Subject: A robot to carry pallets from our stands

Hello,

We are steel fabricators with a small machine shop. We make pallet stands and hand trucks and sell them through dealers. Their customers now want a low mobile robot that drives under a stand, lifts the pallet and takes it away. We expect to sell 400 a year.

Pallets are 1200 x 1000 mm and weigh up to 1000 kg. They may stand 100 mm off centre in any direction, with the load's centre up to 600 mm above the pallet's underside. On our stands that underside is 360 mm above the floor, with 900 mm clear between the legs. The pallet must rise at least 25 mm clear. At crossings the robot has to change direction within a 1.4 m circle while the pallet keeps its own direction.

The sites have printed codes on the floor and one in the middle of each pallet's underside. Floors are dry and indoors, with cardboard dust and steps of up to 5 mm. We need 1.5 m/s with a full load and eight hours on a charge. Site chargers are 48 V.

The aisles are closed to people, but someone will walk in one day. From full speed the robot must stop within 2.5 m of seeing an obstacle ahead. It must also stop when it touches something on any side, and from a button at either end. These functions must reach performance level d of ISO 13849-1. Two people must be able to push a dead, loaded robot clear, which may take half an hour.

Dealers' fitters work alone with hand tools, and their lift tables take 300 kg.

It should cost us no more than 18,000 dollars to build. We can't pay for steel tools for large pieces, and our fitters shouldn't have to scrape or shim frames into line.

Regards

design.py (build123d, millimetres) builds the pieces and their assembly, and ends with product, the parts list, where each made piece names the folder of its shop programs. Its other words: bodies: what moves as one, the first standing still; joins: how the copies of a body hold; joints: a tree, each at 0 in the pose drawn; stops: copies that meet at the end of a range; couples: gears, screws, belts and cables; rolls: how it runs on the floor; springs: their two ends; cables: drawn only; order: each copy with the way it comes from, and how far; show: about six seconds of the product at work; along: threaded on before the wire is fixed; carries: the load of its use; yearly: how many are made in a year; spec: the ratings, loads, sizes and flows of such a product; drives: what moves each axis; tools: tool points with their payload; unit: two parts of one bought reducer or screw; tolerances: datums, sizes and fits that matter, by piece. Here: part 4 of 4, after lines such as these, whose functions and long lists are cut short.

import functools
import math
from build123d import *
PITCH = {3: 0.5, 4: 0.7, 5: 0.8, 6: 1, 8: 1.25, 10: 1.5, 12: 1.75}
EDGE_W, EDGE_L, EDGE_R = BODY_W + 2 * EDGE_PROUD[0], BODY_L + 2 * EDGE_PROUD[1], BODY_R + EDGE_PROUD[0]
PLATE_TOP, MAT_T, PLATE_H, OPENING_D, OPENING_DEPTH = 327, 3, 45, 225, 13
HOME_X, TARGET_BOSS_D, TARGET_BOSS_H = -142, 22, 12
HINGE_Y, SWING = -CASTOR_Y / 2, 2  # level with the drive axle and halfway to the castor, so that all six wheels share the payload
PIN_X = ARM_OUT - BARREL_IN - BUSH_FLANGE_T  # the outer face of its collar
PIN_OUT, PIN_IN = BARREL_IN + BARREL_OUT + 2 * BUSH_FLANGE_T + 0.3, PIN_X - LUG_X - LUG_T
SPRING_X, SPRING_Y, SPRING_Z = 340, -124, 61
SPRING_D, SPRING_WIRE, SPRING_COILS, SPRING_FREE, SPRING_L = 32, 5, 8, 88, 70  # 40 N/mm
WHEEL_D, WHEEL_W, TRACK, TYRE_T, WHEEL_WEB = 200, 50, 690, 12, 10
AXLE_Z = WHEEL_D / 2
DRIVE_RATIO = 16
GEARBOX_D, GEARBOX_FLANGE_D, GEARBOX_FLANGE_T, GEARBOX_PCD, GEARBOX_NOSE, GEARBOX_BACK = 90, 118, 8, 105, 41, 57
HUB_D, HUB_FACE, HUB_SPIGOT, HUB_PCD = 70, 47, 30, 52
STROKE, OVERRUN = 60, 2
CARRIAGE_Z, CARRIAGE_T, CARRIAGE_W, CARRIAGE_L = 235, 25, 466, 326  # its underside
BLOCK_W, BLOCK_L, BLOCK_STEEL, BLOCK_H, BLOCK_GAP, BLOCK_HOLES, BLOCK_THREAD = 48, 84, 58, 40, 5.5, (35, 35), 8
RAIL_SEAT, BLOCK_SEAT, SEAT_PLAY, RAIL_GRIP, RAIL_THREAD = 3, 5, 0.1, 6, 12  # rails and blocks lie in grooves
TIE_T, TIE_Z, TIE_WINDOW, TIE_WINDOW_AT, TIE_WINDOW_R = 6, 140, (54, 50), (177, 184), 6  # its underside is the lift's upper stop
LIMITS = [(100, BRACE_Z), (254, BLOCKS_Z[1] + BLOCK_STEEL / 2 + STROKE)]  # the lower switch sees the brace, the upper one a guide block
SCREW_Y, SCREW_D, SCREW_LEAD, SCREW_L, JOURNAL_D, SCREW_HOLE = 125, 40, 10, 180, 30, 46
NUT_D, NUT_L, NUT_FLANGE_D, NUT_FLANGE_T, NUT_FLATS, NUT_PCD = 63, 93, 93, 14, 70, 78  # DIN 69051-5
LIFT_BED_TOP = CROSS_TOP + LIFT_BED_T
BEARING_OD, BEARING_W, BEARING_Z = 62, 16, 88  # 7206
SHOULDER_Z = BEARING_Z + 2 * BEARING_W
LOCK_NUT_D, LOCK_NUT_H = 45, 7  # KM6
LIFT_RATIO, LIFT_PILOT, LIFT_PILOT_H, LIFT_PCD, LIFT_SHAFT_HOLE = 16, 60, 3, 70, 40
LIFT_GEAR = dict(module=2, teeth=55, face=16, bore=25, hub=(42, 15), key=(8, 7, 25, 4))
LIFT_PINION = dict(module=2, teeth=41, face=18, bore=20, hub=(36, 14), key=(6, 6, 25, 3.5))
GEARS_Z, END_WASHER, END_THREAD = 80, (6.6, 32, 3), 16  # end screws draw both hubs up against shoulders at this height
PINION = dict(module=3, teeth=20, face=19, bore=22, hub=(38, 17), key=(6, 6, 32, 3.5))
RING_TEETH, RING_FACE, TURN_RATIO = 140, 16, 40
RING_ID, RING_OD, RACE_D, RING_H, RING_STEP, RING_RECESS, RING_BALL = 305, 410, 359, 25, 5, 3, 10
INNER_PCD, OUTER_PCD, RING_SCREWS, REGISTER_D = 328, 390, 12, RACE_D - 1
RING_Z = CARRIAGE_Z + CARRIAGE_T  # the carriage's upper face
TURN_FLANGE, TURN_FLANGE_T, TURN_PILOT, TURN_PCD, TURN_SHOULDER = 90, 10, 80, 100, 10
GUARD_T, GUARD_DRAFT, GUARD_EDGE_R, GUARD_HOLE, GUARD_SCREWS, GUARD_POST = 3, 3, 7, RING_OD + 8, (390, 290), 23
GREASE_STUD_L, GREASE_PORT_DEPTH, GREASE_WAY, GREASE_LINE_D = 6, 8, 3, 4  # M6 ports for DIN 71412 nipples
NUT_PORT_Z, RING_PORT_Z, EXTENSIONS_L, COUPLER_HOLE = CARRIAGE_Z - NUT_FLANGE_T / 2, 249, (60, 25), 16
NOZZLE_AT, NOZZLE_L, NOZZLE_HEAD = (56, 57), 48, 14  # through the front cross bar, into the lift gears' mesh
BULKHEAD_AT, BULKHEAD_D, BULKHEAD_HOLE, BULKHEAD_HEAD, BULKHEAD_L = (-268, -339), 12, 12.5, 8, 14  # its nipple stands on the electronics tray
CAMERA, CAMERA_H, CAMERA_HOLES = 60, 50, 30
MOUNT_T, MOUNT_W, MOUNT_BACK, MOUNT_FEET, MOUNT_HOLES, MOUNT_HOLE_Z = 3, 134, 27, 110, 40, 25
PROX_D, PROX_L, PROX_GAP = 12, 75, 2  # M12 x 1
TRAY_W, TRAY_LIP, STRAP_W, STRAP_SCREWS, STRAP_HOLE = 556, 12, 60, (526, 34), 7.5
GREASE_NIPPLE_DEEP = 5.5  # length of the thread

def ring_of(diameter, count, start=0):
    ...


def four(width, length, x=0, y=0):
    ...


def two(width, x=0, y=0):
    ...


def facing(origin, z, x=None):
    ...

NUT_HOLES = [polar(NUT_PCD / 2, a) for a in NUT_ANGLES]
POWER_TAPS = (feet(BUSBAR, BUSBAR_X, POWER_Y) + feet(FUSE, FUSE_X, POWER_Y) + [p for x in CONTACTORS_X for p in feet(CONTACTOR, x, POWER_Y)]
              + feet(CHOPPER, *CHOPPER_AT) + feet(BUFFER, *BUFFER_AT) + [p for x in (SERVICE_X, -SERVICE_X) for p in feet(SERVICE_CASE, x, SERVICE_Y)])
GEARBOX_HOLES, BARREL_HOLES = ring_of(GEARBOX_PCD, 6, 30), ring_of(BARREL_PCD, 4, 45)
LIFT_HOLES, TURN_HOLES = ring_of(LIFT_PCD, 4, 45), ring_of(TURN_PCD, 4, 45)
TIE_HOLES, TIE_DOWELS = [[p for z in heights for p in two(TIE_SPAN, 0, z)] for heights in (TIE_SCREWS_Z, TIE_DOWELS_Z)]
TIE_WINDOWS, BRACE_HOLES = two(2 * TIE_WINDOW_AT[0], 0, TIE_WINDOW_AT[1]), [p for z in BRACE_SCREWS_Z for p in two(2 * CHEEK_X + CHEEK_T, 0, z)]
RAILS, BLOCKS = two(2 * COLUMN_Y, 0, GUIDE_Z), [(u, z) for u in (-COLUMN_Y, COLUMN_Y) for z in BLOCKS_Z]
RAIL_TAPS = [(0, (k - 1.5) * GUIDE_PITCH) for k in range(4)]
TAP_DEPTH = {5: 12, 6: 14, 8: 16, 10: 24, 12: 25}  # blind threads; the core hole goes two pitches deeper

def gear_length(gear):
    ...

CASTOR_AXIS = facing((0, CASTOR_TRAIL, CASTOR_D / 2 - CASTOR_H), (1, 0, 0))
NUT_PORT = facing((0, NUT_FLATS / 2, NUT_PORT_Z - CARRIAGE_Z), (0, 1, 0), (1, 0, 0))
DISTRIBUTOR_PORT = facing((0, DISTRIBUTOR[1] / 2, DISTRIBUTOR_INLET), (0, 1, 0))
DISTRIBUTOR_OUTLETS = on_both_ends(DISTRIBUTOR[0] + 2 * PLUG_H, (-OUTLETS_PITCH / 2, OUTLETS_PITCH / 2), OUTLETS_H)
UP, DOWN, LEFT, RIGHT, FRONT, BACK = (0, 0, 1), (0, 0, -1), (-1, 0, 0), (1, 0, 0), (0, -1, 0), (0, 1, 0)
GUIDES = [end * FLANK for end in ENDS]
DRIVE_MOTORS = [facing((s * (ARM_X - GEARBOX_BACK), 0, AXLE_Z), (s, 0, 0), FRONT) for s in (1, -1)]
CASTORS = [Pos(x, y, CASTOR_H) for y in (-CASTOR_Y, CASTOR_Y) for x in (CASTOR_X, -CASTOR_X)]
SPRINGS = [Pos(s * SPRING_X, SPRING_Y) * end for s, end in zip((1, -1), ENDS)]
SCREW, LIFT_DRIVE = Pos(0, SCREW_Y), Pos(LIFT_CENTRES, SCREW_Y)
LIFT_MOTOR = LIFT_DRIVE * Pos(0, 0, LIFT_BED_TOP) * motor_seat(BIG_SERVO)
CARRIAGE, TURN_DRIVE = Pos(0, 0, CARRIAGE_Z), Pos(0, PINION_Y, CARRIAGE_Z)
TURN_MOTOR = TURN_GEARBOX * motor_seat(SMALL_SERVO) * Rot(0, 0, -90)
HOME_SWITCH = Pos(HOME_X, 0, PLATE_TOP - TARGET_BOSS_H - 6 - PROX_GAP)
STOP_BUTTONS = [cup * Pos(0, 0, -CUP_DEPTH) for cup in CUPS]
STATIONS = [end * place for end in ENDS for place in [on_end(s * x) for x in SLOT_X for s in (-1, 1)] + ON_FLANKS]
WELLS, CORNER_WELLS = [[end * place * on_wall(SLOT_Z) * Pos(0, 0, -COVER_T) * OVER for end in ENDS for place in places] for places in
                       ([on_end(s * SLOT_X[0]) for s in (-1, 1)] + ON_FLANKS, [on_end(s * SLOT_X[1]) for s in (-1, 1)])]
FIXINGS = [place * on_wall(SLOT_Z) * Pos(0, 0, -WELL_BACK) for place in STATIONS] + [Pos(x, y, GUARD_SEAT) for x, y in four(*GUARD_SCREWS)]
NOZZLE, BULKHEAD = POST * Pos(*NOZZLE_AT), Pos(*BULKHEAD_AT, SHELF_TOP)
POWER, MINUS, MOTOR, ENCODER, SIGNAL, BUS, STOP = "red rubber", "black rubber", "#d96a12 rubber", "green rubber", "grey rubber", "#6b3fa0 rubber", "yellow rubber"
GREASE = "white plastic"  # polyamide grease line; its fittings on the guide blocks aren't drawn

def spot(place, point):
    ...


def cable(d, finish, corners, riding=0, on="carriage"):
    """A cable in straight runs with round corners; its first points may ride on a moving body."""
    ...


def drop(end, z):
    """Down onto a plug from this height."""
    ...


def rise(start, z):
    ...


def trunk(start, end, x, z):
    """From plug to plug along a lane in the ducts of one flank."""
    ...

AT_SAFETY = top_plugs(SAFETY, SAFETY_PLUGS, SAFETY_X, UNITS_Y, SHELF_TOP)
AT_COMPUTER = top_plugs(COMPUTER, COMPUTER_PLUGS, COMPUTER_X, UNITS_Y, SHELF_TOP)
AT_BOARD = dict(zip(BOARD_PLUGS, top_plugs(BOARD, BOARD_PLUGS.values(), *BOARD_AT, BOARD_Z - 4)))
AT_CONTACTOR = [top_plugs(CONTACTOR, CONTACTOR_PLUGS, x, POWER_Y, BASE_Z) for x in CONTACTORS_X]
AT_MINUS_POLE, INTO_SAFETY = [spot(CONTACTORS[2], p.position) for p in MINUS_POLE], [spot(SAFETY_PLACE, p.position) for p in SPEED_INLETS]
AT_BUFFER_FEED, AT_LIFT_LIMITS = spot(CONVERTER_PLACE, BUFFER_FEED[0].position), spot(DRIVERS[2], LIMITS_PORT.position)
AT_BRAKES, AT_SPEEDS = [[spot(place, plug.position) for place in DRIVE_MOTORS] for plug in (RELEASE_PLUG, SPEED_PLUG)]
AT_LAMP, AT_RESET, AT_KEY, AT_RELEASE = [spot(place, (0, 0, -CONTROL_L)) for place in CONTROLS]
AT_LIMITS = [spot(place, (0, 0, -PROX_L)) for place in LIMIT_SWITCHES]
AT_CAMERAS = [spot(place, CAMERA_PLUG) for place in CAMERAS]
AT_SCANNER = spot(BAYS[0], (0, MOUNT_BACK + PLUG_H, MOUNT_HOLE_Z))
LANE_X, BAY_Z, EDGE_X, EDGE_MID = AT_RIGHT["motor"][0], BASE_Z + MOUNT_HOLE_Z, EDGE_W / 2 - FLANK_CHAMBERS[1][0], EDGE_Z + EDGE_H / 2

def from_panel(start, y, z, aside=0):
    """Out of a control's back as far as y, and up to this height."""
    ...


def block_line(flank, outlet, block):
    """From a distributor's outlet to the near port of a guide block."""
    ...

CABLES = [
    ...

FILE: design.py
    cable(5, STOP, [AT_SCANNER, (0, -410, BAY_Z), (-60, -312, BAY_Z), (-60, -312, 240), *drop(AT_SAFETY[11], 240)]),
    *[cable(4, ENCODER, [start, (x, 0, AXLE_Z), (x, -185, 76), (x, y, 76), (inlet[0], y, 76), (inlet[0], y, inlet[2]), inlet], 3, f"{side} rocker")
      for side, start, inlet, x, y in zip(("right", "left"), AT_SPEEDS, INTO_SAFETY, (58, -58), (-303, -296))],
    *[cable(3, STOP, trunk(spot(Pos(3, 0), coil[2]), AT_SAFETY[k], x, z)) for coil, k, x, z in zip(AT_CONTACTOR, (8, 9, 7), (-308, -LANE_X, -LANE_X), (231, 244, 258))],
    # sensors and lamp
    *[cable(5, SIGNAL, [start, *way, (x, y, z), (x, -310, z), (x, -310, 232), *drop(plug, 232)]) for start, way, (x, y, z), plug in
      zip(AT_CAMERAS, ([(0, -70, 146)], [(0, -100, 214), (0, -100, 130)]), ((72, -140, 120), (62, -170, 130)), AT_COMPUTER[4:])],
    cable(4, SIGNAL, [AT_LIMITS[0], (LIMITS[0][0], -262, LIMITS[0][1]), (160, -315, 190), *drop(AT_BOARD["lower"], 190)]),
    cable(4, SIGNAL, [AT_LIMITS[1], (LIMITS[1][0], -315, LIMITS[1][1]), *drop(AT_BOARD["upper"], 235)]),
    cable(4, SIGNAL, [*rise(AT_BOARD["limits"], 249), (LANE_X, AT_BOARD["limits"][1], 249), (LANE_X, 490, 249), (LANE_X, 490, AT_LIFT_LIMITS[2]), AT_LIFT_LIMITS]),
    cable(4, SIGNAL, [spot(HOME_SWITCH, (0, 0, -PROX_L)), (HOME_X, 0, 216), (-72, -85, 216), (-72, -85, 50), (-72, -135, 50), (-72, -135, 165), (150, -135, 165),
                      (150, -135, 120), (150, -190, 120), (194, -310, 120), (194, -310, 186), *drop(AT_BOARD["home"], 186)], riding=9),
    cable(4, SIGNAL, [*from_panel(AT_LAMP, 464, 245), (301, 464, 245), (301, AT_BOARD["lamp"][1], 240), *drop(AT_BOARD["lamp"], 240)]),
    # grease lines
    *[block_line(flank, outlet, block) for flank in GUIDES for outlet, block in zip(DISTRIBUTOR_OUTLETS, BLOCKS)],
    cable(GREASE_LINE_D, GREASE, [spot(NOZZLE, (0, 0, NOZZLE_HEAD)), (NOZZLE_AT[0], -40, NOZZLE_AT[1]), (44, -180, 66), (44, -220, 66), (44, -262, 36), (BULKHEAD_AT[0], -262, 36),
                                  *drop(spot(BULKHEAD, (0, 0, -BULKHEAD_L)), 36)]),
]


# ---- Product
def copies(name, last, first=1):
    return [f"{name}-{k}" for k in range(first, last + 1)]


def share(name, each, k):
    """The k-th set of so many copies."""
    return copies(name, each * k, each * (k - 1) + 1)


def put(names, way=None, travel=60):
    return {"put": [names] if isinstance(names, str) else names, **({"from": list(way), "travel": travel} if way else {})}


def group(name, *steps):
    return {"group": name, "steps": list(steps)}


def outward(place, sign=1):
    return [sign * v for v in place.z_axis.direction]


def made(material, finish, *names, **more):
    return {name: {"folder": name.lower().replace(" ", "_"), "material": material, "finish": finish, **more} for name in names}


def standard(size, *names):
    return {name: {"bought": size} for name in names}


def locked(size, *names):
    return standard(f"{size} with thread lock", *names)


def bought(what, material, finish, grams, threads=(), **more):
    return {"bought": what, "material": material, "finish": finish, "grams": grams, **({"threads": list(threads)} if threads else {}), **more}


def thread(d, start, end, male=False, pitch=None):
    return {"male": male, "d": d, "pitch": pitch or PITCH[d], "from": list(start), "to": list(end)}


def tapped(d, points, z0, z1):
    return [thread(d, (x, y, z0), (x, y, z1)) for x, y in points]


def end_thread(gear, shoulder):
    """The M6 in the end of a shaft that points down from its shoulder."""
    end = shoulder + 1 - gear_length(gear)
    return thread(6, (0, 0, end), (0, 0, end + END_THREAD))


def grease_port(place):
    return thread(6, place.position, spot(place, (0, 0, -GREASE_PORT_DEPTH)))


def hinge(name, on, moves, place, **more):
    return {"name": name, "type": "hinge", "on": on, "moves": moves, "at": list(place.position), "axis": outward(place), **more}


DRIVE_UNIT = ("servo gearmotor 48 V 1000 W 3000 rpm with encoder, sine-cosine safety encoder PL d and brake 2 to 2.8 N m with a second, diode-decoupled socket, "
              "planetary wheel gearbox 16:1, sealed taper roller output bearings 7 kN")
LIFT_UNIT = "servo gearmotor 48 V 750 W 3000 rpm with absolute encoder and brake 3.2 N m, right-angle planetary gearbox 16:1"
TURN_UNIT = "servo gearmotor 48 V 400 W 3000 rpm with absolute encoder and brake 1.5 N m, right-angle planetary gearbox 40:1, flange 90, output bearings 3.2 kN"
CASTOR_UNIT = "twin-wheel swivel castor, top plate 116 x 100, 2 x 80 x 35 polyurethane, 500 kg"
WHEEL_UNIT = "drive wheel 200 x 50, polyurethane 93 Shore A on cast iron, flange hub, 600 kg"
GUIDE_UNIT = "profile rail and carriage 25, standard, 235 long, two carriages with side grease ports, rail tapped from below, 26.5 kN"
SCREW_UNIT = "ball screw and nut 40 x 10, thread 180 long, flange tapped M8, with wipers, 52.9 kN"
BEARING_UNIT = "angular contact ball bearing 7206 B 2RS, 30 x 62 x 16, for pairing"
RING_UNIT = "sealed four-point contact ball slewing bearing 305 x 426 x 33, 140 outer teeth of module 3, grease port with O-ring in the mounting face"
STOP_UNIT = "emergency stop switch, red mushroom 40, panel hole 22, two break contacts 24 V 3 A"
CHARGE_UNIT = "charging contact block, 2 poles and a pilot contact, 60 V 40 A"
CLIP_UNIT = "P-clip 4 mm, band 12 wide, rubber-lined steel, M5"
BAY_THREADS = [thread(5, (x, MOUNT_BACK, MOUNT_HOLE_Z), (x, MOUNT_BACK - 10, MOUNT_HOLE_Z)) for x, _ in two(MOUNT_HOLES)]
PANEL_THREAD, PANEL_NUT_THREAD = [thread(22, (0, 0, -13), (0, 0, -0.5), True, 1.5)], [thread(22, (0, 0, -6), (0, 0, 0), pitch=1.5)]
PROX_THREAD, GREASE_STUD = [thread(PROX_D, (0, 0, 0), (0, 0, 6 - PROX_L), True, 1)], thread(6, (0, 0, 0), (0, 0, -GREASE_STUD_L), True)
LARGE_WASHER = bought("large or penny washer ISO7093 M5, 15 x 1, zinc steel", "mild steel", "zinc steel", 1.2)
BEAMS = ["Right side beam-1", "Left side beam-1"]
SIDES = [(1, "right", RIGHT, LEFT), (2, "left", LEFT, RIGHT)]  # copy, name, outward, inward
END_NAMES = [(1, "front", FRONT, BACK), (2, "rear", BACK, FRONT)]
OVER_THE_WHEEL = [[0, 0, -17], [0, 45, 0], [0, 0, 200]]  # way of the castor bolts on the trailing side
CASTOR_NAMES = ["front right castor", "front left castor", "rear right castor", "rear left castor"]

product = {
    "name": "Warehouse lifting mobile robot",
    "yearly": 400,
    "pieces": {
        **made("mild steel S235", "#2b2d31 paint", "Base plate", "Right side beam", "Left side beam", "Cross bar", "Cross web", "Rear deck", "Hinge sill", "Hinge lug",
               "Spring bracket", "Bumper rail", "Cover bracket", "Flank bracket", "Stop pad", "Wheel guard", "Wheel guard foot"),
        **made("structural steel S355", "#4a5058 paint", "Swing arm", "Swing plate"),
        **made("mild steel S235", "#4a5058 paint", "Spring foot"),
        **made("mild steel S235", "zinc steel", "Hinge hub", "Spring cap", "Lift bed", "Thrust cap", "Carriage brace"),
        **made("spring steel", "blackened steel", "Rocker spring"),
        **made("mild steel S235", "zinc steel", "Cross tie", threads=[thread(PROX_D, (x, z, TIE_T), (x, z, 0), pitch=1) for x, z in LIMITS]),
        **made("steel C45", "blackened steel", "Hinge pin", "Thrust housing", "Lift gear", "Lift pinion", "Pinion"),
        **made("aluminium 6061-T6", "black anodised aluminium", "Carriage", threads=[thread(PROX_D, (HOME_X, 0, CARRIAGE_T - RING_RECESS), (HOME_X, 0, 0), pitch=1)]),
        **made("aluminium 6061-T6", "aluminium", "Guide plate", "Carriage cheek"),
        **made("aluminium 6061-T6", "black anodised aluminium", "Camera post"),
        **made("aluminium 5052-H32", "aluminium", "Electronics tray"),
        **made("steel DC01", "#2b2d31 paint", "Bay hood", "Scanner hood", "Bay bracket", "Battery tray", "Battery strap"),
        **made("aluminium A356", "#23262e paint", "Lifting plate"),  # the foundry treats it to T6
        **made("rubber NBR", "#4d5866 rubber", "Mat", "Battery pad"),
        **made("ABS", "#ff8c24 plastic", "Front cover", "Rear cover", "Stop cup"),
        **made("ABS", "#2a2d33 plastic", "Screw well", "Corner screw well", "Gear guard"),
        **made("acrylic", "#5d6670 plastic", "Camera window"),  # smoke grey, passes the reader's infrared
        **made("FR4", "green", "IO board"),

        "Castor plate": bought(CASTOR_UNIT, "steel", "zinc steel", 850),
        "Castor fork": bought(CASTOR_UNIT, "steel", "zinc steel", 700),
        "Castor wheel": bought(CASTOR_UNIT, "polyurethane on steel", "#27476e plastic", 320),
        "Hinge bush": bought("flanged composite bush 35 x 39 x 16, flange 47", "mild steel strip with sintered bronze and PTFE lining", "tin-plated steel", 36),
        "Pin washer": bought("large washer ISO 7094 M12, 13.5 x 44 x 4", "steel", "zinc steel", 43),
        "Drive gearbox": bought(DRIVE_UNIT, "steel", "grey steel", 2200, tapped(6, GEARBOX_HOLES, 0, -GEARBOX_FLANGE_T)),
        "Drive output": bought(DRIVE_UNIT, "steel", "bright steel", 1400, tapped(8, ring_of(HUB_PCD, 6), HUB_FACE, HUB_FACE - TAP_DEPTH[8])),
        "Drive motor": bought(DRIVE_UNIT, "aluminium", "black paint", 2700),
        "Drive rotor": bought(DRIVE_UNIT, "steel", "bright steel", 950),
        "Wheel core": bought(WHEEL_UNIT, "cast iron", "black paint", 2450),
        "Wheel tyre": bought(WHEEL_UNIT, "polyurethane", "#27476e plastic", 420),
        "Guide rail": bought(GUIDE_UNIT, "bearing steel", "ground steel", 790, tapped(6, RAIL_TAPS, 0, -RAIL_THREAD)),
        "Guide block": bought(GUIDE_UNIT, "bearing steel", "ground steel", 510, tapped(6, four(*BLOCK_HOLES), -BLOCK_H, BLOCK_THREAD - BLOCK_H)),
        "Thrust bearing outer ring": bought(BEARING_UNIT, "bearing steel 100Cr6", "ground steel", 95),
        "Thrust bearing inner ring": bought(BEARING_UNIT, "bearing steel 100Cr6", "ground steel", 105),
        "Bearing shim": bought("shim ring DIN 988 50 x 62 x 0.5", "steel", "bright steel", 4),
        "Ball screw": bought(SCREW_UNIT, "bearing steel", "bright steel", 2050, [thread(SCREW_D, (0, 0, 0), (0, 0, SCREW_L), True, SCREW_LEAD),
                             thread(JOURNAL_D, (0, 0, GEARS_Z - SHOULDER_Z), (0, 0, 2 - 2 * BEARING_W), True, 1.5), end_thread(LIFT_GEAR, GEARS_Z - SHOULDER_Z)]),
        "Ball nut": bought(SCREW_UNIT, "bearing steel", "grey steel", 1470, [thread(SCREW_D, (0, 0, -NUT_L), (0, 0, 0), pitch=SCREW_LEAD), *tapped(8, NUT_HOLES, 0, -NUT_FLANGE_T),
                           grease_port(NUT_PORT)]),
        "Lock nut": bought("self-locking bearing lock nut M30 x 1.5, 45 x 7", "steel", "blackened steel", 45, [thread(JOURNAL_D, (0, 0, 0), (0, 0, LOCK_NUT_H), pitch=1.5)]),
        **{f"{name} key": bought("parallel key DIN 6885 A {} x {} x {}".format(*gear["key"]), "steel C45", "bright steel", grams)
           for name, gear, grams in (("Lift gear", LIFT_GEAR, 10), ("Lift pinion", LIFT_PINION, 7), ("Pinion", PINION, 9))},
        "End washer": bought("shaft end washer 6.6 x 32 x 3", "steel", "zinc steel", 18),
        "Lift gearbox": bought(LIFT_UNIT, "steel", "grey steel", 3600, tapped(6, LIFT_HOLES, 0, TAP_DEPTH[6])),
        "Lift output": bought(LIFT_UNIT, "steel", "bright steel", 1000, [end_thread(LIFT_PINION, GEARS_Z - LIFT_BED_TOP)]),
        "Lift motor": bought(LIFT_UNIT, "aluminium", "black paint", 2400),
        "Lift rotor": bought(LIFT_UNIT, "steel", "bright steel", 900),
        "Turn gearbox": bought(TURN_UNIT, "steel", "grey steel", 4000, tapped(6, TURN_HOLES, 0, TURN_FLANGE_T)),
        "Turn output": bought(TURN_UNIT, "steel", "bright steel", 1000),
        "Turn motor": bought(TURN_UNIT, "aluminium", "black paint", 1300),
        "Turn rotor": bought(TURN_UNIT, "steel", "bright steel", 400),
        "Guard post": bought(f"hexagon standoff M5 x {GUARD_POST}, male and female", "steel", "zinc steel", 10,
                             [thread(5, (0, 0, 0), (0, 0, -10), True), thread(5, (0, 0, GUARD_POST), (0, 0, GUARD_POST - TAP_DEPTH[5]))]),
        "Slewing inner ring": bought(RING_UNIT, "alloy steel 42CrMo4", "blackened steel", 6100),
        "Slewing gear ring": bought(RING_UNIT, "alloy steel 42CrMo4", "blackened steel", 6300, tapped(10, ring_of(OUTER_PCD, RING_SCREWS), RING_STEP + RING_H, RING_STEP)),
        "Grease distributor": bought("progressive grease distributor, inlet M6, four outlets for 4 mm line", "aluminium", "aluminium", 110, [grease_port(DISTRIBUTOR_PORT)]),
        **{f"{name} grease extension": bought(f"grease nipple extension M6, {length} long", "steel", "zinc steel", grams, [GREASE_STUD, grease_port(Pos(0, 0, length))])
           for name, length, grams in zip(("Long", "Short"), EXTENSIONS_L, (29, 12))},
        "Grease nozzle": bought("grease nozzle M6 with a fitting for 4 mm line", "brass", "nickel", 14, [GREASE_STUD]),
        "Grease bulkhead": bought("bulkhead fitting M12 x 1 for 4 mm grease line, tapped M6", "steel", "zinc steel", 26,
                                  [thread(BULKHEAD_D, (0, 0, 0), (0, 0, -BULKHEAD_L), True, 1), grease_port(Pos(0, 0, BULKHEAD_HEAD))]),
        "Grease nipple": bought("grease nipple M6, DIN 71412 A, straight", "steel", "zinc steel", 3.1, [thread(6, (0, 0, -GREASE_NIPPLE_DEEP), (0, 0, 0), True)]),
        "Window edging": bought("flexible grommet strip for 6 mm plate, cut to length", "PE", "black plastic", 3, flexible=True),
        "P-clip band": bought(CLIP_UNIT, "zinc steel", "zinc steel", 3.9),
        "P-clip liner": bought(CLIP_UNIT, "rubber", "black rubber", 0.5, flexible=True),
        "Limit switch": bought("inductive proximity switch M12 x 1, PNP, normally closed, 24 V, 4 mm range", "brass", "nickel", 40, PROX_THREAD),
        "Home switch": bought("inductive proximity switch M12 x 1, PNP, 24 V, 4 mm range", "brass", "nickel", 40, PROX_THREAD),
        "Code camera": bought("code reading camera with infrared LED ring, 24 V 3 W, Ethernet", "aluminium", "black paint", 220,
                              [thread(5, (x, CAMERA / 2, -CAMERA_H / 2), (x, CAMERA / 2 - TAP_DEPTH[5], -CAMERA_H / 2)) for x, _ in two(CAMERA_HOLES)]),
        "Laser scanner": bought("safety laser scanner, IEC 61496 type 3, PL d, two OSSD outputs, protective field 3 m, 24 V 4 W", "aluminium", "#3c4048 plastic", 600, BAY_THREADS),
        "Charging block": bought(CHARGE_UNIT, "PA6-GF30 with brass inserts", "black plastic", 380, BAY_THREADS),
        "Charging contact": bought(CHARGE_UNIT, "copper", "copper", 42),

        "Distribution block": bought("power distribution terminal block, 2 poles, 60 V 200 A, with branch fuses of 80 A (wheels, chopper) and 30 A (lift, turntable)", "PA6", "grey plastic", 300),
        "Fuse holder": bought("fuse holder 58 V with fuses 150 A (drives), 40 A (charging and service socket) and 5 A (controls)", "PA6", "black plastic", 160),
        "Contactor": bought("DC contactor 48 V 150 A with precharge and mirror contact, coil 24 V 4 W", "PA6", "black plastic", 260),
        "Charge contactor": bought("DC contactor, 2 poles, 48 V 50 A with mirror contact, coil 24 V 4 W", "PA6", "black plastic", 280),
        "Brake release supply": bought("buffer power supply 24 V 2 A with its own 1.1 Ah lithium iron phosphate cells, charger, fuse, protection (BMS) and thermistor", "aluminium", "aluminium", 560),
        "Brake chopper": bought("brake chopper with resistor, 58 V, 3 kW peak, 3 kJ a stop", "aluminium", "aluminium", 550),
        "Battery isolator": bought("lockable battery isolator switch 60 V 200 A", "PA6", "red plastic", 320),
        "Service socket": bought("keyed, touch-proof battery socket, 2 poles, 60 V 50 A, in a surface case", "PA6", "black plastic", 180),
        "Servo driver": bought("servo driver 48 V, 25 A, 75 A peak, with 24 V logic supply, CAN, safe stop 1, safe torque off, brake output, limit switch inputs", "aluminium", "#30343a paint", 520),
        "Cable duct": bought("wiring duct 60 x 40, 320 long", "PVC", "grey plastic", 160),
        "Battery": bought("lithium iron phosphate battery 48 V 40 Ah, 160 A peak, in a steel case, with fuse, protection (BMS), thermistor and CAN", "steel", "#2d4f86 paint", 21000),
        "Converter": bought("DC-DC converter 48 V to 24 V, 8 A", "aluminium", "aluminium", 350),
        "Safety controller": bought("safety controller 24 V 5 W, PL d, two-channel inputs, speed monitor for two safety encoders, delayed contactor and torque-off outputs", "PC", "yellow plastic", 350),
        "Navigation computer": bought("fanless navigation computer 24 V 25 W with inertial sensor, CAN and Wi-Fi antenna", "aluminium", "aluminium", 950),
        "Safety edge": bought("pressure-sensitive safety edge switch, hollow EPDM 36 x 18, 2 to switch, 22 overtravel, self-adhesive foot, made to length, lead at the back, 24 V",
                              "rubber EPDM", "#2a2d33 rubber", 530),
        "Flank edge": bought("pressure-sensitive safety edge switch, hollow EPDM 20 x 18, 2 to switch, 10 overtravel, self-adhesive foot, made to length, with end resistor, 24 V",
                             "rubber EPDM", "#2a2d33 rubber", 80),
        "Emergency stop body": bought(STOP_UNIT, "pa6", "black plastic", 14, PANEL_THREAD),
        "Emergency stop head": bought(STOP_UNIT, "pa6", "red plastic", 14),
        "Emergency stop nut": bought(STOP_UNIT, "pa6", "grey plastic", 4, PANEL_NUT_THREAD),
        "Emergency stop contacts": bought(STOP_UNIT, "pa6", "grey plastic", 28),
        "Status lamp": bought("pilot lamp 22 mm, LED 24 V", "PC", "green plastic", 20, PANEL_THREAD),
        "Reset button": bought("piezo push button 22 mm, 1 NO, 24 V", "aluminium", "blue paint", 25, PANEL_THREAD),
        "Brake release button": bought("latching push button 22 mm, 1 NO, 24 V 3 A", "aluminium", "blue paint", 30, PANEL_THREAD),
        "Key switch": bought("key switch 22 mm, 1 NO and 1 NC, 60 V 6 A", "zinc", "chrome", 50, PANEL_THREAD),
        "Cover sleeve": bought("spacer sleeve for M5, 7 across, 3 long", "steel", "zinc steel", 0.4),
        "Cover washer": LARGE_WASHER,
        "Guard washer": LARGE_WASHER,
        "Panel nut": bought("panel ring nut M22 x 1.5", "pa6", "grey plastic", 4, PANEL_NUT_THREAD),

        **standard("ISO4762 M3x6", "Board screw"),
        **locked("ISO4762 M5x8", "Bay bracket screw", "Hood screw", "Clip screw"),
        **standard("ISO4762 M5x8 with nylon patch", "Power unit screw", "Control unit screw"),
        **standard("ISO4762 M5x12 with nylon patch", "Duct screw"),
        **locked("ISO4762 M5x12", "Bay unit screw", "Driver screw", "Tray screw", "Flank bracket screw", "Wheel guard screw"),
        **standard("ISO4762 M5x30", "Camera screw"),
        **locked("ISO4762 M5x30", "Distributor screw"),
        **locked("ISO4762 M6x10", "Home target screw"),
        **locked("ISO4762 M6x16", "Rail screw", "End screw", "Strap screw"),
        **locked("ISO4762 M6x20", "Lift gearbox screw"),
        **locked("ISO4762 M6x25", "Drive gearbox screw", "Turn gearbox screw", "Block screw"),
        **locked("ISO4762 M8x20", "Wheel screw", "Hub screw", "Tie screw"),
        **standard("ISO4762 M8x25", "Lift bed screw", "Nut flange screw"),
        **standard("ISO4762 M8x35", "Ring screw", "Post screw"),
        **standard("ISO4762 M8x45", "Thrust cap screw"),
        **locked("ISO4762 M10x30", "Guide plate screw"),
        **standard("ISO4762 M10x35", "Carriage screw"),
        **standard("ISO4762 M10x45", "Plate screw"),
        **locked("ISO4762 M12x40", "Preload screw"),
        "Cover screw": {"bought": "ISO7380 M5x12 with nylon patch", "finish": "zinc steel"},
        **locked("ISO7380 M8x16", "Brace screw"),
        **locked("ISO4017 M8x16", "Castor bolt"),
        **locked("ISO4017 M12x25", "Pin bolt"),
        **locked("ISO4026 M5x8", "Pinion set screw"),
        **standard("ISO2338 8x20", "Lift bed dowel", "Post dowel", "Tie dowel"),
        **standard("ISO4035 M12x1", "Switch nut", "Bulkhead nut"),
        **standard("CLINCH M5", "Clinch nut"),
        **standard("STANDOFF M3x10", "Standoff"),
    },
    "bodies": {
        "frame": ["Base plate-1"],
        **{f"{side} rocker": [*[f"{name}-{k}" for name in ("Swing arm", "Swing plate", "Spring foot", "Hinge hub", "Castor plate", "Drive gearbox", "Drive motor")],
                              *share("Hub screw", 4, k), *share("Hinge bush", 2, k), *share("Castor bolt", 4, k), *share("Drive gearbox screw", 6, k)] for k, side, *_ in SIDES},
        **{f"{name} fork": [f"Castor fork-{k}"] for k, name in enumerate(CASTOR_NAMES, 1)},
        **{f"{name} wheels": share("Castor wheel", 2, k) for k, name in enumerate(CASTOR_NAMES, 1)},
        **{f"{side} wheel": [f"Drive output-{k}", f"Wheel core-{k}", f"Wheel tyre-{k}", *share("Wheel screw", 6, k)] for k, side, *_ in SIDES},
        **{f"{side} rotor": [f"Drive rotor-{k}"] for k, side, *_ in SIDES},
        "lift rotor": ["Lift rotor-1"],
        "lift pinion": ["Lift output-1", "Lift pinion-1", "Lift pinion key-1", "End washer-2", "End screw-2"],
        "lift screw": ["Ball screw-1", *copies("Thrust bearing inner ring", 2), "Lock nut-1", "Lift gear-1", "Lift gear key-1", "End washer-1", "End screw-1"],
        "carriage": ["Carriage-1", "Ball nut-1", *copies("Carriage cheek", 2), *copies("Guide block", 8), *copies("Block screw", 32),
                     "Carriage brace-1", *copies("Brace screw", len(BRACE_HOLES)), *copies("Grease distributor", 2), *copies("Distributor screw", 4),
                     "Long grease extension-1", "Short grease extension-1", *copies("Grease nipple", 4),
                     *copies("Carriage screw", 16), *copies("Nut flange screw", 8), "Turn gearbox-1", "Turn motor-1", *copies("Turn gearbox screw", 4),
                     "Slewing inner ring-1", *copies("Ring screw", RING_SCREWS), "Gear guard-1", *copies("Guard post", 4), *copies("Guard washer", 4), "Home switch-1", "Switch nut-3",
                     *[name for part in ("sleeve", "washer", "screw") for name in copies(f"Cover {part}", 16, 13)]],
        "turn rotor": ["Turn rotor-1"],
        "pinion": ["Turn output-1", "Pinion-1", "Pinion key-1", "Pinion set screw-1"],
        "plate": ["Lifting plate-1", "Slewing gear ring-1", "Mat-1", "Camera window-1", "Home target screw-1", *copies("Plate screw", RING_SCREWS)],
        **{f"{end} stop button": [f"Emergency stop head-{k}"] for k, end, *_ in END_NAMES},
    },
    "joins": [
        # MAG fillet welds, made in jigs
        *[[name, "Base plate-1", "weld"] for name in BEAMS + copies("Cross bar", 2) + ["Hinge sill-1"] + copies("Hinge lug", 2) + copies("Bumper rail", 2) + copies("Cover bracket", 10)],
        *[[name, beam, "weld"] for name in copies("Cross bar", 2) + ["Rear deck-1", "Hinge sill-1"] for beam in BEAMS],
        *[[name, "Hinge sill-1", "weld"] for name in copies("Hinge lug", 2)],
        *[[name, beam, "weld"] for name, beam in zip(copies("Spring bracket", 2), BEAMS)],
        *[[name, bar, "weld"] for name in copies("Cross web", 2) for bar in copies("Cross bar", 2)],
        *[[name, other, "weld"] for name in copies("Stop pad", 2) for other in ["Base plate-1", *copies("Cross bar", 2)]],
        *[[name, f"Wheel guard-{k}", "weld"] for k in (1, 2) for name in share("Wheel guard foot", 2, k)],
        *[[f"{name}-{k}", f"Swing arm-{k}", "weld"] for name in ("Swing plate", "Spring foot") for k in (1, 2)],
        *[[name, f"Hinge hub-{k}", "press"] for k in (1, 2) for name in share("Hinge bush", 2, k)],
        *[[name, "Lift bed-1", "press"] for name in copies("Lift bed dowel", 2)],
        *[[name, "Camera post-1", "press"] for name in copies("Post dowel", 2)],
        *[[name, f"Cross tie-{k}", "press"] for k in (1, 2) for name in share("Tie dowel", len(TIE_DOWELS), k)],
        *[[name, "Electronics tray-1", "press"] for name in copies("Clinch nut", 6) + copies("Standoff", 4)],
        *[[name, "Charging block-1", "press"] for name in copies("Charging contact", 3)],  # the block's maker moulds them in
        *[[f"Safety edge-{k}", f"Bumper rail-{k}", "glue"] for k in (1, 2)],
        *[[f"Flank edge-{k}", f"Wheel guard-{k}", "glue"] for k in (1, 2)],
        ["Stop cup-1", "Front cover-1", "glue"], ["Stop cup-2", "Rear cover-1", "glue"], ["Battery pad-1", "Battery strap-1", "glue"],
        *[[name, f"{end.title()} cover-1", "glue"] for k, end, *_ in END_NAMES for name in share("Screw well", 4, k) + share("Corner screw well", 2, k)],
        ["Camera window-1", "Lifting plate-1", "glue"],  # on elastic sealing tape
        ["Mat-1", "Lifting plate-1", "glue"],  # a wearing part on transfer tape: it is peeled back to reach the plate's screws
    ],
    "joints": [
        *[hinge(f"{side} wheel", f"{side} rocker", f"{side} wheel", facing((out[0] * TRACK / 2, 0, AXLE_Z), RIGHT)) for _, side, out, _ in SIDES],
        *[hinge(f"{side} rotor", f"{side} rocker", f"{side} rotor", facing(DRIVE_MOTORS[k - 1].position, RIGHT)) for k, side, *_ in SIDES],
        # the limit switches end the stroke at 0 and 60; the hard stops lie just beyond them
        {"name": "lift", "type": "slide", "on": "frame", "moves": "carriage", "at": [0, 0, CARRIAGE_Z], "axis": UP, "range": [-OVERRUN, STROKE + OVERRUN]},
        hinge("lift screw", "frame", "lift screw", SCREW * Pos(0, 0, BEARING_Z + BEARING_W)),
        hinge("lift pinion", "frame", "lift pinion", LIFT_DRIVE * Pos(0, 0, LIFT_BED_TOP)),
        hinge("lift rotor", "frame", "lift rotor", LIFT_MOTOR),
        hinge("turntable", "carriage", "plate", Pos(0, 0, RING_Z + (RING_H + RING_STEP) / 2)),
        hinge("pinion", "carriage", "pinion", TURN_DRIVE),
        hinge("turn rotor", "carriage", "turn rotor", TURN_MOTOR),
        # the rockers are passive: the floor's humps and dips move them
        *[hinge(f"{side} rocker", "frame", f"{side} rocker", facing((out[0] * (PIN_X + PIN_OUT / 2), HINGE_Y, AXLE_Z), LEFT), range=[-SWING, SWING]) for _, side, out, _ in SIDES],
        *[hinge(f"{name} swivel", on, f"{name} fork", place) for name, on, place in zip(CASTOR_NAMES, ("right rocker", "left rocker", "frame", "frame"), CASTORS)],
        # the twin wheels of a castor each turn by themselves; they share one joint
        *[hinge(f"{name} wheels", f"{name} fork", f"{name} wheels", place * CASTOR_AXIS) for name, place in zip(CASTOR_NAMES, CASTORS)],
        # a stop button latches when pressed and is twisted to let go; only its stroke is a joint
        *[{"name": f"{end} stop button", "type": "slide", "on": "frame", "moves": f"{end} stop button", "at": list(place.position), "axis": outward(place, -1), "range": [0, 5]}
          for (_, end, *_), place in zip(END_NAMES, STOP_BUTTONS)],
    ],
    "stops": [
        *[{"joint": "lift", "at": end, "between": ["Carriage cheek-1", stop]} for end, stop in ((-OVERRUN, "Stop pad-1"), (STROKE + OVERRUN, "Cross tie-2"))],
        *[{"joint": f"{side} rocker", "at": end, "between": [f"Swing plate-{k}", BEAMS[k - 1]]} for k, side, *_ in SIDES for end in (-SWING, SWING)],
    ],
    "springs": [{"copy": f"Rocker spring-{k}", "from": [f"{side} rocker", spot(place, (0, 0, SPRING_Z))], "to": ["frame", spot(place, (0, 0, SPRING_Z + SPRING_L))]}
                for (k, side, *_), place in zip(SIDES, SPRINGS)],
    "couples": [
        *[{"follows": f"{side} rotor", "drive": f"{side} wheel", "ratio": DRIVE_RATIO, "between": [f"Drive rotor-{k}", f"Drive output-{k}"], "unit": True} for k, side, *_ in SIDES],
        {"follows": "lift screw", "drive": "lift", "ratio": -360 / SCREW_LEAD, "between": ["Ball screw-1", "Ball nut-1"], "unit": True},
        {"follows": "lift pinion", "drive": "lift screw", "ratio": -LIFT_GEAR["teeth"] / LIFT_PINION["teeth"], "between": ["Lift pinion-1", "Lift gear-1"]},
        {"follows": "lift rotor", "drive": "lift pinion", "ratio": LIFT_RATIO, "between": ["Lift rotor-1", "Lift output-1"], "unit": True},
        {"follows": "pinion", "drive": "turntable", "ratio": -RING_TEETH / PINION["teeth"], "between": ["Pinion-1", "Slewing gear ring-1"]},
        {"follows": "turn rotor", "drive": "pinion", "ratio": TURN_RATIO, "between": ["Turn rotor-1", "Turn output-1"], "unit": True},
    ],
    "rolls": {"along": FRONT, "wheels": [*[[f"{side} wheel", f"Wheel tyre-{k}"] for k, side, *_ in SIDES],
                                         *[[f"{name} wheels", *share("Castor wheel", 2, k)] for k, name in enumerate(CASTOR_NAMES, 1)]]},
    "drives": [
        *[{"joint": f"{side} wheel", "by": [f"Drive motor-{k}", f"Drive rotor-{k}"], "rated": 45, "peak": 120, "speed": 860, "brake": True} for k, side, *_ in SIDES],  # the driver caps the speed at 1.5 m/s
        {"joint": "lift", "by": ["Lift motor-1", "Lift rotor-1"], "rated": 12000, "peak": 14000, "speed": 20, "brake": True},  # the driver limits the force to what the stops bear
        {"joint": "turntable", "by": ["Turn motor-1", "Turn rotor-1"], "rated": 150, "peak": 280, "speed": 64, "brake": True},
    ],
    "tools": [{"on": "Mat-1", "at": [0, 0, PLATE_TOP + MAT_T], "payload_kg": 1000}],
    "carries": [{"on": ["Mat-1"], "newtons": 9810}],
    # 48 V drive rail, 150 A: battery, isolator, fuse, contactors 2 and 1 in series, distribution block, brake chopper and four servo drivers (25 A, 75 A peak).
    #   Drivers 1 to 4 serve right wheel, left wheel (80 A a branch), lift and turntable (30 A); each has one cable for phases and brake and one for the encoder.
    # 48 V charging rail, 30 A: charging contacts, charge contactor in plus and minus, 40 A fuse, battery. Only the dock closes that contactor, by its own 24 V
    #   on the pilot contact, so both pads are dead away from it and a flat battery is charged too. The service socket takes a hand charger past the same fuse.
    # 24 V control rail, 8 A: 5 A fuse, key switch, converter; it feeds computer (with both cameras), safety controller (with the scanner and safety encoders),
    #   I/O board, and the drivers' logic, encoders and brakes, which stay alive in a stop. It also keeps the brake release supply charged.
    # 24 V brake release, 1 A for an hour: the supply's own cells, the key switch's break contact, the latching release button, both wheel brakes.
    #   It is plain wire and needs neither battery nor logic; it works only with the key off, so the robot can't drive with its brakes held open.
    # Both stop buttons, both safety edges (each with one flank edge in series), the scanner's two outputs, both wheels' safety encoders, the reset button
    #   and the mirror contacts of all three contactors reach the safety controller.
    #   Every stop is of category 1: the motors brake at 1.0 m/s2 (1.3 when turning on the spot), then the torque-off loop opens and the brakes hold. Buttons and edges also drop contactors 1 and 2.
    #   From 1.5 m/s, to which the speed monitor holds it, the loaded robot stands within 1.7 m, inside the scanner's 3 m field. Where the scanner doesn't look, the speed monitor allows
    #   0.1 m/s (reversing, docking: it stops in 13, with 22 of overtravel) and 0.08 m/s across a flank (turning on the spot: it stops in 9, with 10).
    # Both limit switches, the home switch and the lamp reach the I/O board. Its copper passes both limits on to the lift driver's own inputs,
    #   which bar that direction without the bus, also when a lead breaks.
    # CAN links computer, board, safety controller, drivers and battery.
    "cables": CABLES,
    "order": [
        put("Base plate-1"),
        put(BEAMS, UP, 200),
        put([*copies("Cross bar", 2), "Hinge sill-1", "Rear deck-1"], UP, 200),
        put(copies("Hinge lug", 2) + copies("Cross web", 2) + copies("Stop pad", 2) + copies("Spring bracket", 2), UP, 200),
        *[put(f"Bumper rail-{k}", UP, 200) for k in (1, 2)],
        put(copies("Cover bracket", 10), UP, 200),
        group("lift drive",
              put("Lift bed-1"), put(copies("Lift bed dowel", 2), DOWN, 20), put("Thrust housing-1", UP),
              *[put([f"Thrust bearing outer ring-{k}", f"Thrust bearing inner ring-{k}"], UP) for k in (1, 2)],
              put("Bearing shim-1", UP), put("Thrust cap-1", UP), put(copies("Thrust cap screw", 6), UP), put(["Ball screw-1", "Ball nut-1"], UP, 110), put("Lock nut-1", DOWN),
              put([f"Lift {part}-1" for part in ("gearbox", "output", "motor", "rotor")], UP, 220), put(copies("Lift gearbox screw", 4), DOWN),
              put(["Lift gear key-1", "Lift pinion key-1"], RIGHT, 15), put("Lift gear-1", DOWN), put("Lift pinion-1", DOWN),
              put(copies("End washer", 2), DOWN), put(copies("End screw", 2), DOWN)),
        put("@lift drive", UP, 260), put(copies("Lift bed screw", 6), UP), put("Grease nozzle-1", FRONT),
        *[step for k, side, out, inward in SIDES for step in (
            group(f"{side} cheek", put(f"Carriage cheek-{k}"), put(f"Grease distributor-{k}", out), put(share("Distributor screw", 2, k), out), put(f"Grease nipple-{k}", UP)),
            group(f"{side} guide",
                  put(f"Guide plate-{k}"), *[put([f"Guide rail-{n}", *share("Guide block", 2, n)], inward) for n in (2 * k - 1, 2 * k)], put(share("Rail screw", 8, k), out),
                  put(f"@{side} cheek", inward), put(share("Block screw", 16, k), inward)),
            put(f"@{side} guide", UP, 240), put(share("Guide plate screw", 6, k), out, 40))],
        *[step for k, side, out, inward in SIDES for step in (
            put(f"Hinge pin-{k}", out, 120), put(f"Pin washer-{2 * k - 1}", inward, 30), put(f"Pin bolt-{2 * k - 1}", inward, 30),
            group(f"{side} hub", put(f"Hinge hub-{k}"), put(f"Hinge bush-{2 * k - 1}", inward, 20), put(f"Hinge bush-{2 * k}", out, 20)),
            group(f"{side} rocker",
                  put(f"Swing arm-{k}"), put(f"Swing plate-{k}", UP), put(f"Spring foot-{k}", out), put(f"@{side} hub", out), put(share("Hub screw", 4, k), out),
                  put([f"Drive {part}-{k}" for part in ("gearbox", "output", "motor", "rotor")], inward, 80), put(share("Drive gearbox screw", 6, k), out),
                  put([f"Wheel core-{k}", f"Wheel tyre-{k}"], out, 80), put(share("Wheel screw", 6, k), out)),
            put(f"@{side} rocker", out, 320), put(f"Pin washer-{2 * k}", out, 30), put(f"Pin bolt-{2 * k}", out, 30),
            {"put": [f"Rocker spring-{k}"], "path": [[0, 0, 4], [60 * out[0], 0, 0]]}, {"put": [f"Spring cap-{k}"], "path": [[0, 0, 8], [60 * out[0], 0, 0]]},
            put(f"Preload screw-{k}", UP))],
        *[put([f"Castor plate-{k}", f"Castor fork-{k}", *share("Castor wheel", 2, k)], DOWN, 120) for k in (1, 2, 3, 4)],
        put(copies("Castor bolt", 16)[::2], DOWN, 120), {"put": copies("Castor bolt", 16)[1::2], "path": OVER_THE_WHEEL},
        put(copies("Flank bracket", 2), UP, 80), put(copies("Flank bracket screw", 4), UP),
        *[step for k, side, out, inward in SIDES for step in (
            group(f"{side} wheel guard", put(f"Wheel guard-{k}"), put(share("Wheel guard foot", 2, k), inward), put(f"Flank edge-{k}", out)),
            put(f"@{side} wheel guard", out), put(share("Wheel guard screw", 4, k), UP))],
        put(["Distribution block-1", "Fuse holder-1", *copies("Contactor", 2), "Charge contactor-1", "Brake chopper-1", "Brake release supply-1",
             "Battery isolator-1", "Service socket-1"], UP, 150),
        put(copies("Power unit screw", len(POWER_TAPS)), UP),
        *[put([f"P-clip band-{k}", f"P-clip liner-{k}"], UP, 30) for k in (1, 2)], put(copies("Clip screw", 2), UP),
        put("Carriage brace-1", UP, 160), put(copies("Brace screw", len(BRACE_HOLES)), FRONT, 30),
        put(copies("Cross tie", 2), UP, 200), put(copies("Window edging", 2), BACK, 20),
        *[put(share("Tie screw", len(TIE_HOLES), k) + share("Tie dowel", len(TIE_DOWELS), k), out, 30) for k, _, out, _ in END_NAMES],
        *[put(copies(name, 2), FRONT, 80) for name in ("Limit switch", "Switch nut")],
        group("cameras", put("Camera post-1"), put(copies("Post dowel", 2), BACK), put(copies("Code camera", 2), FRONT), put(copies("Camera screw", 4), BACK)),
        {"put": ["@cameras"], "path": [[0, -15, 0], [0, 0, 290]]}, put(copies("Post screw", 2), FRONT, 40),
        group("turn drive",
              put([f"Turn {part}-1" for part in ("gearbox", "output", "motor", "rotor")]), put("Pinion key-1", RIGHT, 15), put("Pinion-1", UP), put("Pinion set screw-1", BACK, 30)),
        group("carriage", put("Carriage-1"), put("@turn drive", DOWN), put(copies("Turn gearbox screw", 4), UP), put("Home switch-1", UP), put("Switch nut-3", UP)),
        # cheeks and nut find their own places on the carriage's flat underside: their screws are tightened once it has run through its stroke
        put("@carriage", UP, 300), put(copies("Carriage screw", 16) + copies("Nut flange screw", 8), UP),
        put(["Slewing inner ring-1", "Slewing gear ring-1"], UP, 80), put(copies("Ring screw", RING_SCREWS) + copies("Guard post", 4), UP),
        put(["Long grease extension-1", "Short grease extension-1"], BACK, 20),
        put(copies("Guard washer", 4), UP), put("Gear guard-1", UP, 120), *[put(copies(f"Cover {part}", 16, 13), UP, 20) for part in ("sleeve", "washer", "screw")],
        put(copies("Grease nipple", 4, 3), BACK, 20),
        *[step for (k, end, out, inward), unit in zip(END_NAMES, (["Laser scanner-1"], ["Charging block-1", *copies("Charging contact", 3)])) for step in (
            group(f"{end} bay", put(f"Bay bracket-{k}"), put(unit, out, 80), put(share("Bay unit screw", 2, k), inward)), put(f"@{end} bay", UP, 150))],
        put(copies("Bay bracket screw", 4), UP), put(["Scanner hood-1", "Bay hood-1"], UP, 150), put(copies("Hood screw", 4), UP),
        *[step for k, _, out, _ in SIDES for step in (
            {"put": [f"Servo driver-{k}", f"Servo driver-{k + 2}"], "path": [[12 * out[0], 0, 0], [0, 0, 120]]}, put(f"Cable duct-{k}", out),
            put(share("Driver screw", 2, k) + share("Driver screw", 2, k + 2) + share("Duct screw", 2, k), out, 25))],
        group("electronics",
              put("Electronics tray-1"), put(copies("Clinch nut", 6) + copies("Standoff", 4), DOWN, 20),
              put("Grease bulkhead-1", UP), put("Bulkhead nut-1", DOWN), put("Grease nipple-5", UP),
              put(["Converter-1", "Safety controller-1", "Navigation computer-1", "IO board-1"], UP), put(copies("Control unit screw", 6) + copies("Board screw", 4), UP)),
        put("@electronics", UP, 180), put(copies("Tray screw", 4), UP),
        # the battery and its strap go in and out at the rear, over the tray's lip and under the plate
        put("Battery tray-1", UP, 180), {"put": ["Battery-1"], "path": [[0, 0, TRAY_LIP], [0, 300, 0]]},
        group("strap", put("Battery strap-1"), put("Battery pad-1", DOWN, 150)), {"put": ["@strap"], "path": [[0, 0, TRAY_LIP], [0, 300, 0]]}, put(copies("Strap screw", 4), UP),
        group("plate", put("Lifting plate-1"), put("Home target screw-1", DOWN), put("Camera window-1", UP)),
        put("@plate", UP, 80), put(copies("Plate screw", RING_SCREWS), UP), put("Mat-1", UP),
        *[put(f"Safety edge-{k}", out, 400) for k, _, out, _ in END_NAMES],
        *[step for (k, end, out, _), place in zip(END_NAMES, STOP_BUTTONS) for step in (
            group(f"{end} cover",
                  put(f"{end.title()} cover-1"), put(f"Stop cup-{k}", outward(place, -1)),
                  *[put(f"{name}-{n + 1}", outward(wells[n]), 20) for name, wells, each in (("Screw well", WELLS, 4), ("Corner screw well", CORNER_WELLS, 2))
                    for n in range(each * (k - 1), each * k)],
                  put([f"Emergency stop body-{k}", f"Emergency stop head-{k}"], outward(place)),
                  put(f"Emergency stop nut-{k}", outward(place, -1)), put(f"Emergency stop contacts-{k}", outward(place, -1)),
                  *[put(names, outward(place, sign)) for names, sign in
                    ((["Status lamp-1", "Reset button-1", "Key switch-1", "Brake release button-1"], 1), (copies("Panel nut", 4), -1)) if end == "rear"]),
            put(f"@{end} cover", out, 560))],
        *[put(f"Cover {part}-{k}", outward(place), 20) for k, place in enumerate(FIXINGS[:len(STATIONS)], 1) for part in ("sleeve", "washer", "screw")],
    ],
    "tolerances": {"together": [["Cross tie", "Guide plate"]]},
    "show": [
        {"move": {"roll": 500}, "seconds": 1.3},
        {"move": {"lift": STROKE}, "seconds": 3},
        {"move": {"turntable": 90}, "seconds": 1.6},
        {"move": {"roll": 0}, "seconds": 1.3},
        {"move": {"turntable": 0, "lift": 0}, "seconds": 3},
    ],
    "spec": {"size": [EDGE_W, EDGE_L, PLATE_TOP + MAT_T], "grams": 225000, "volts": 48, "watts": 220, "run_hours": 8},
}
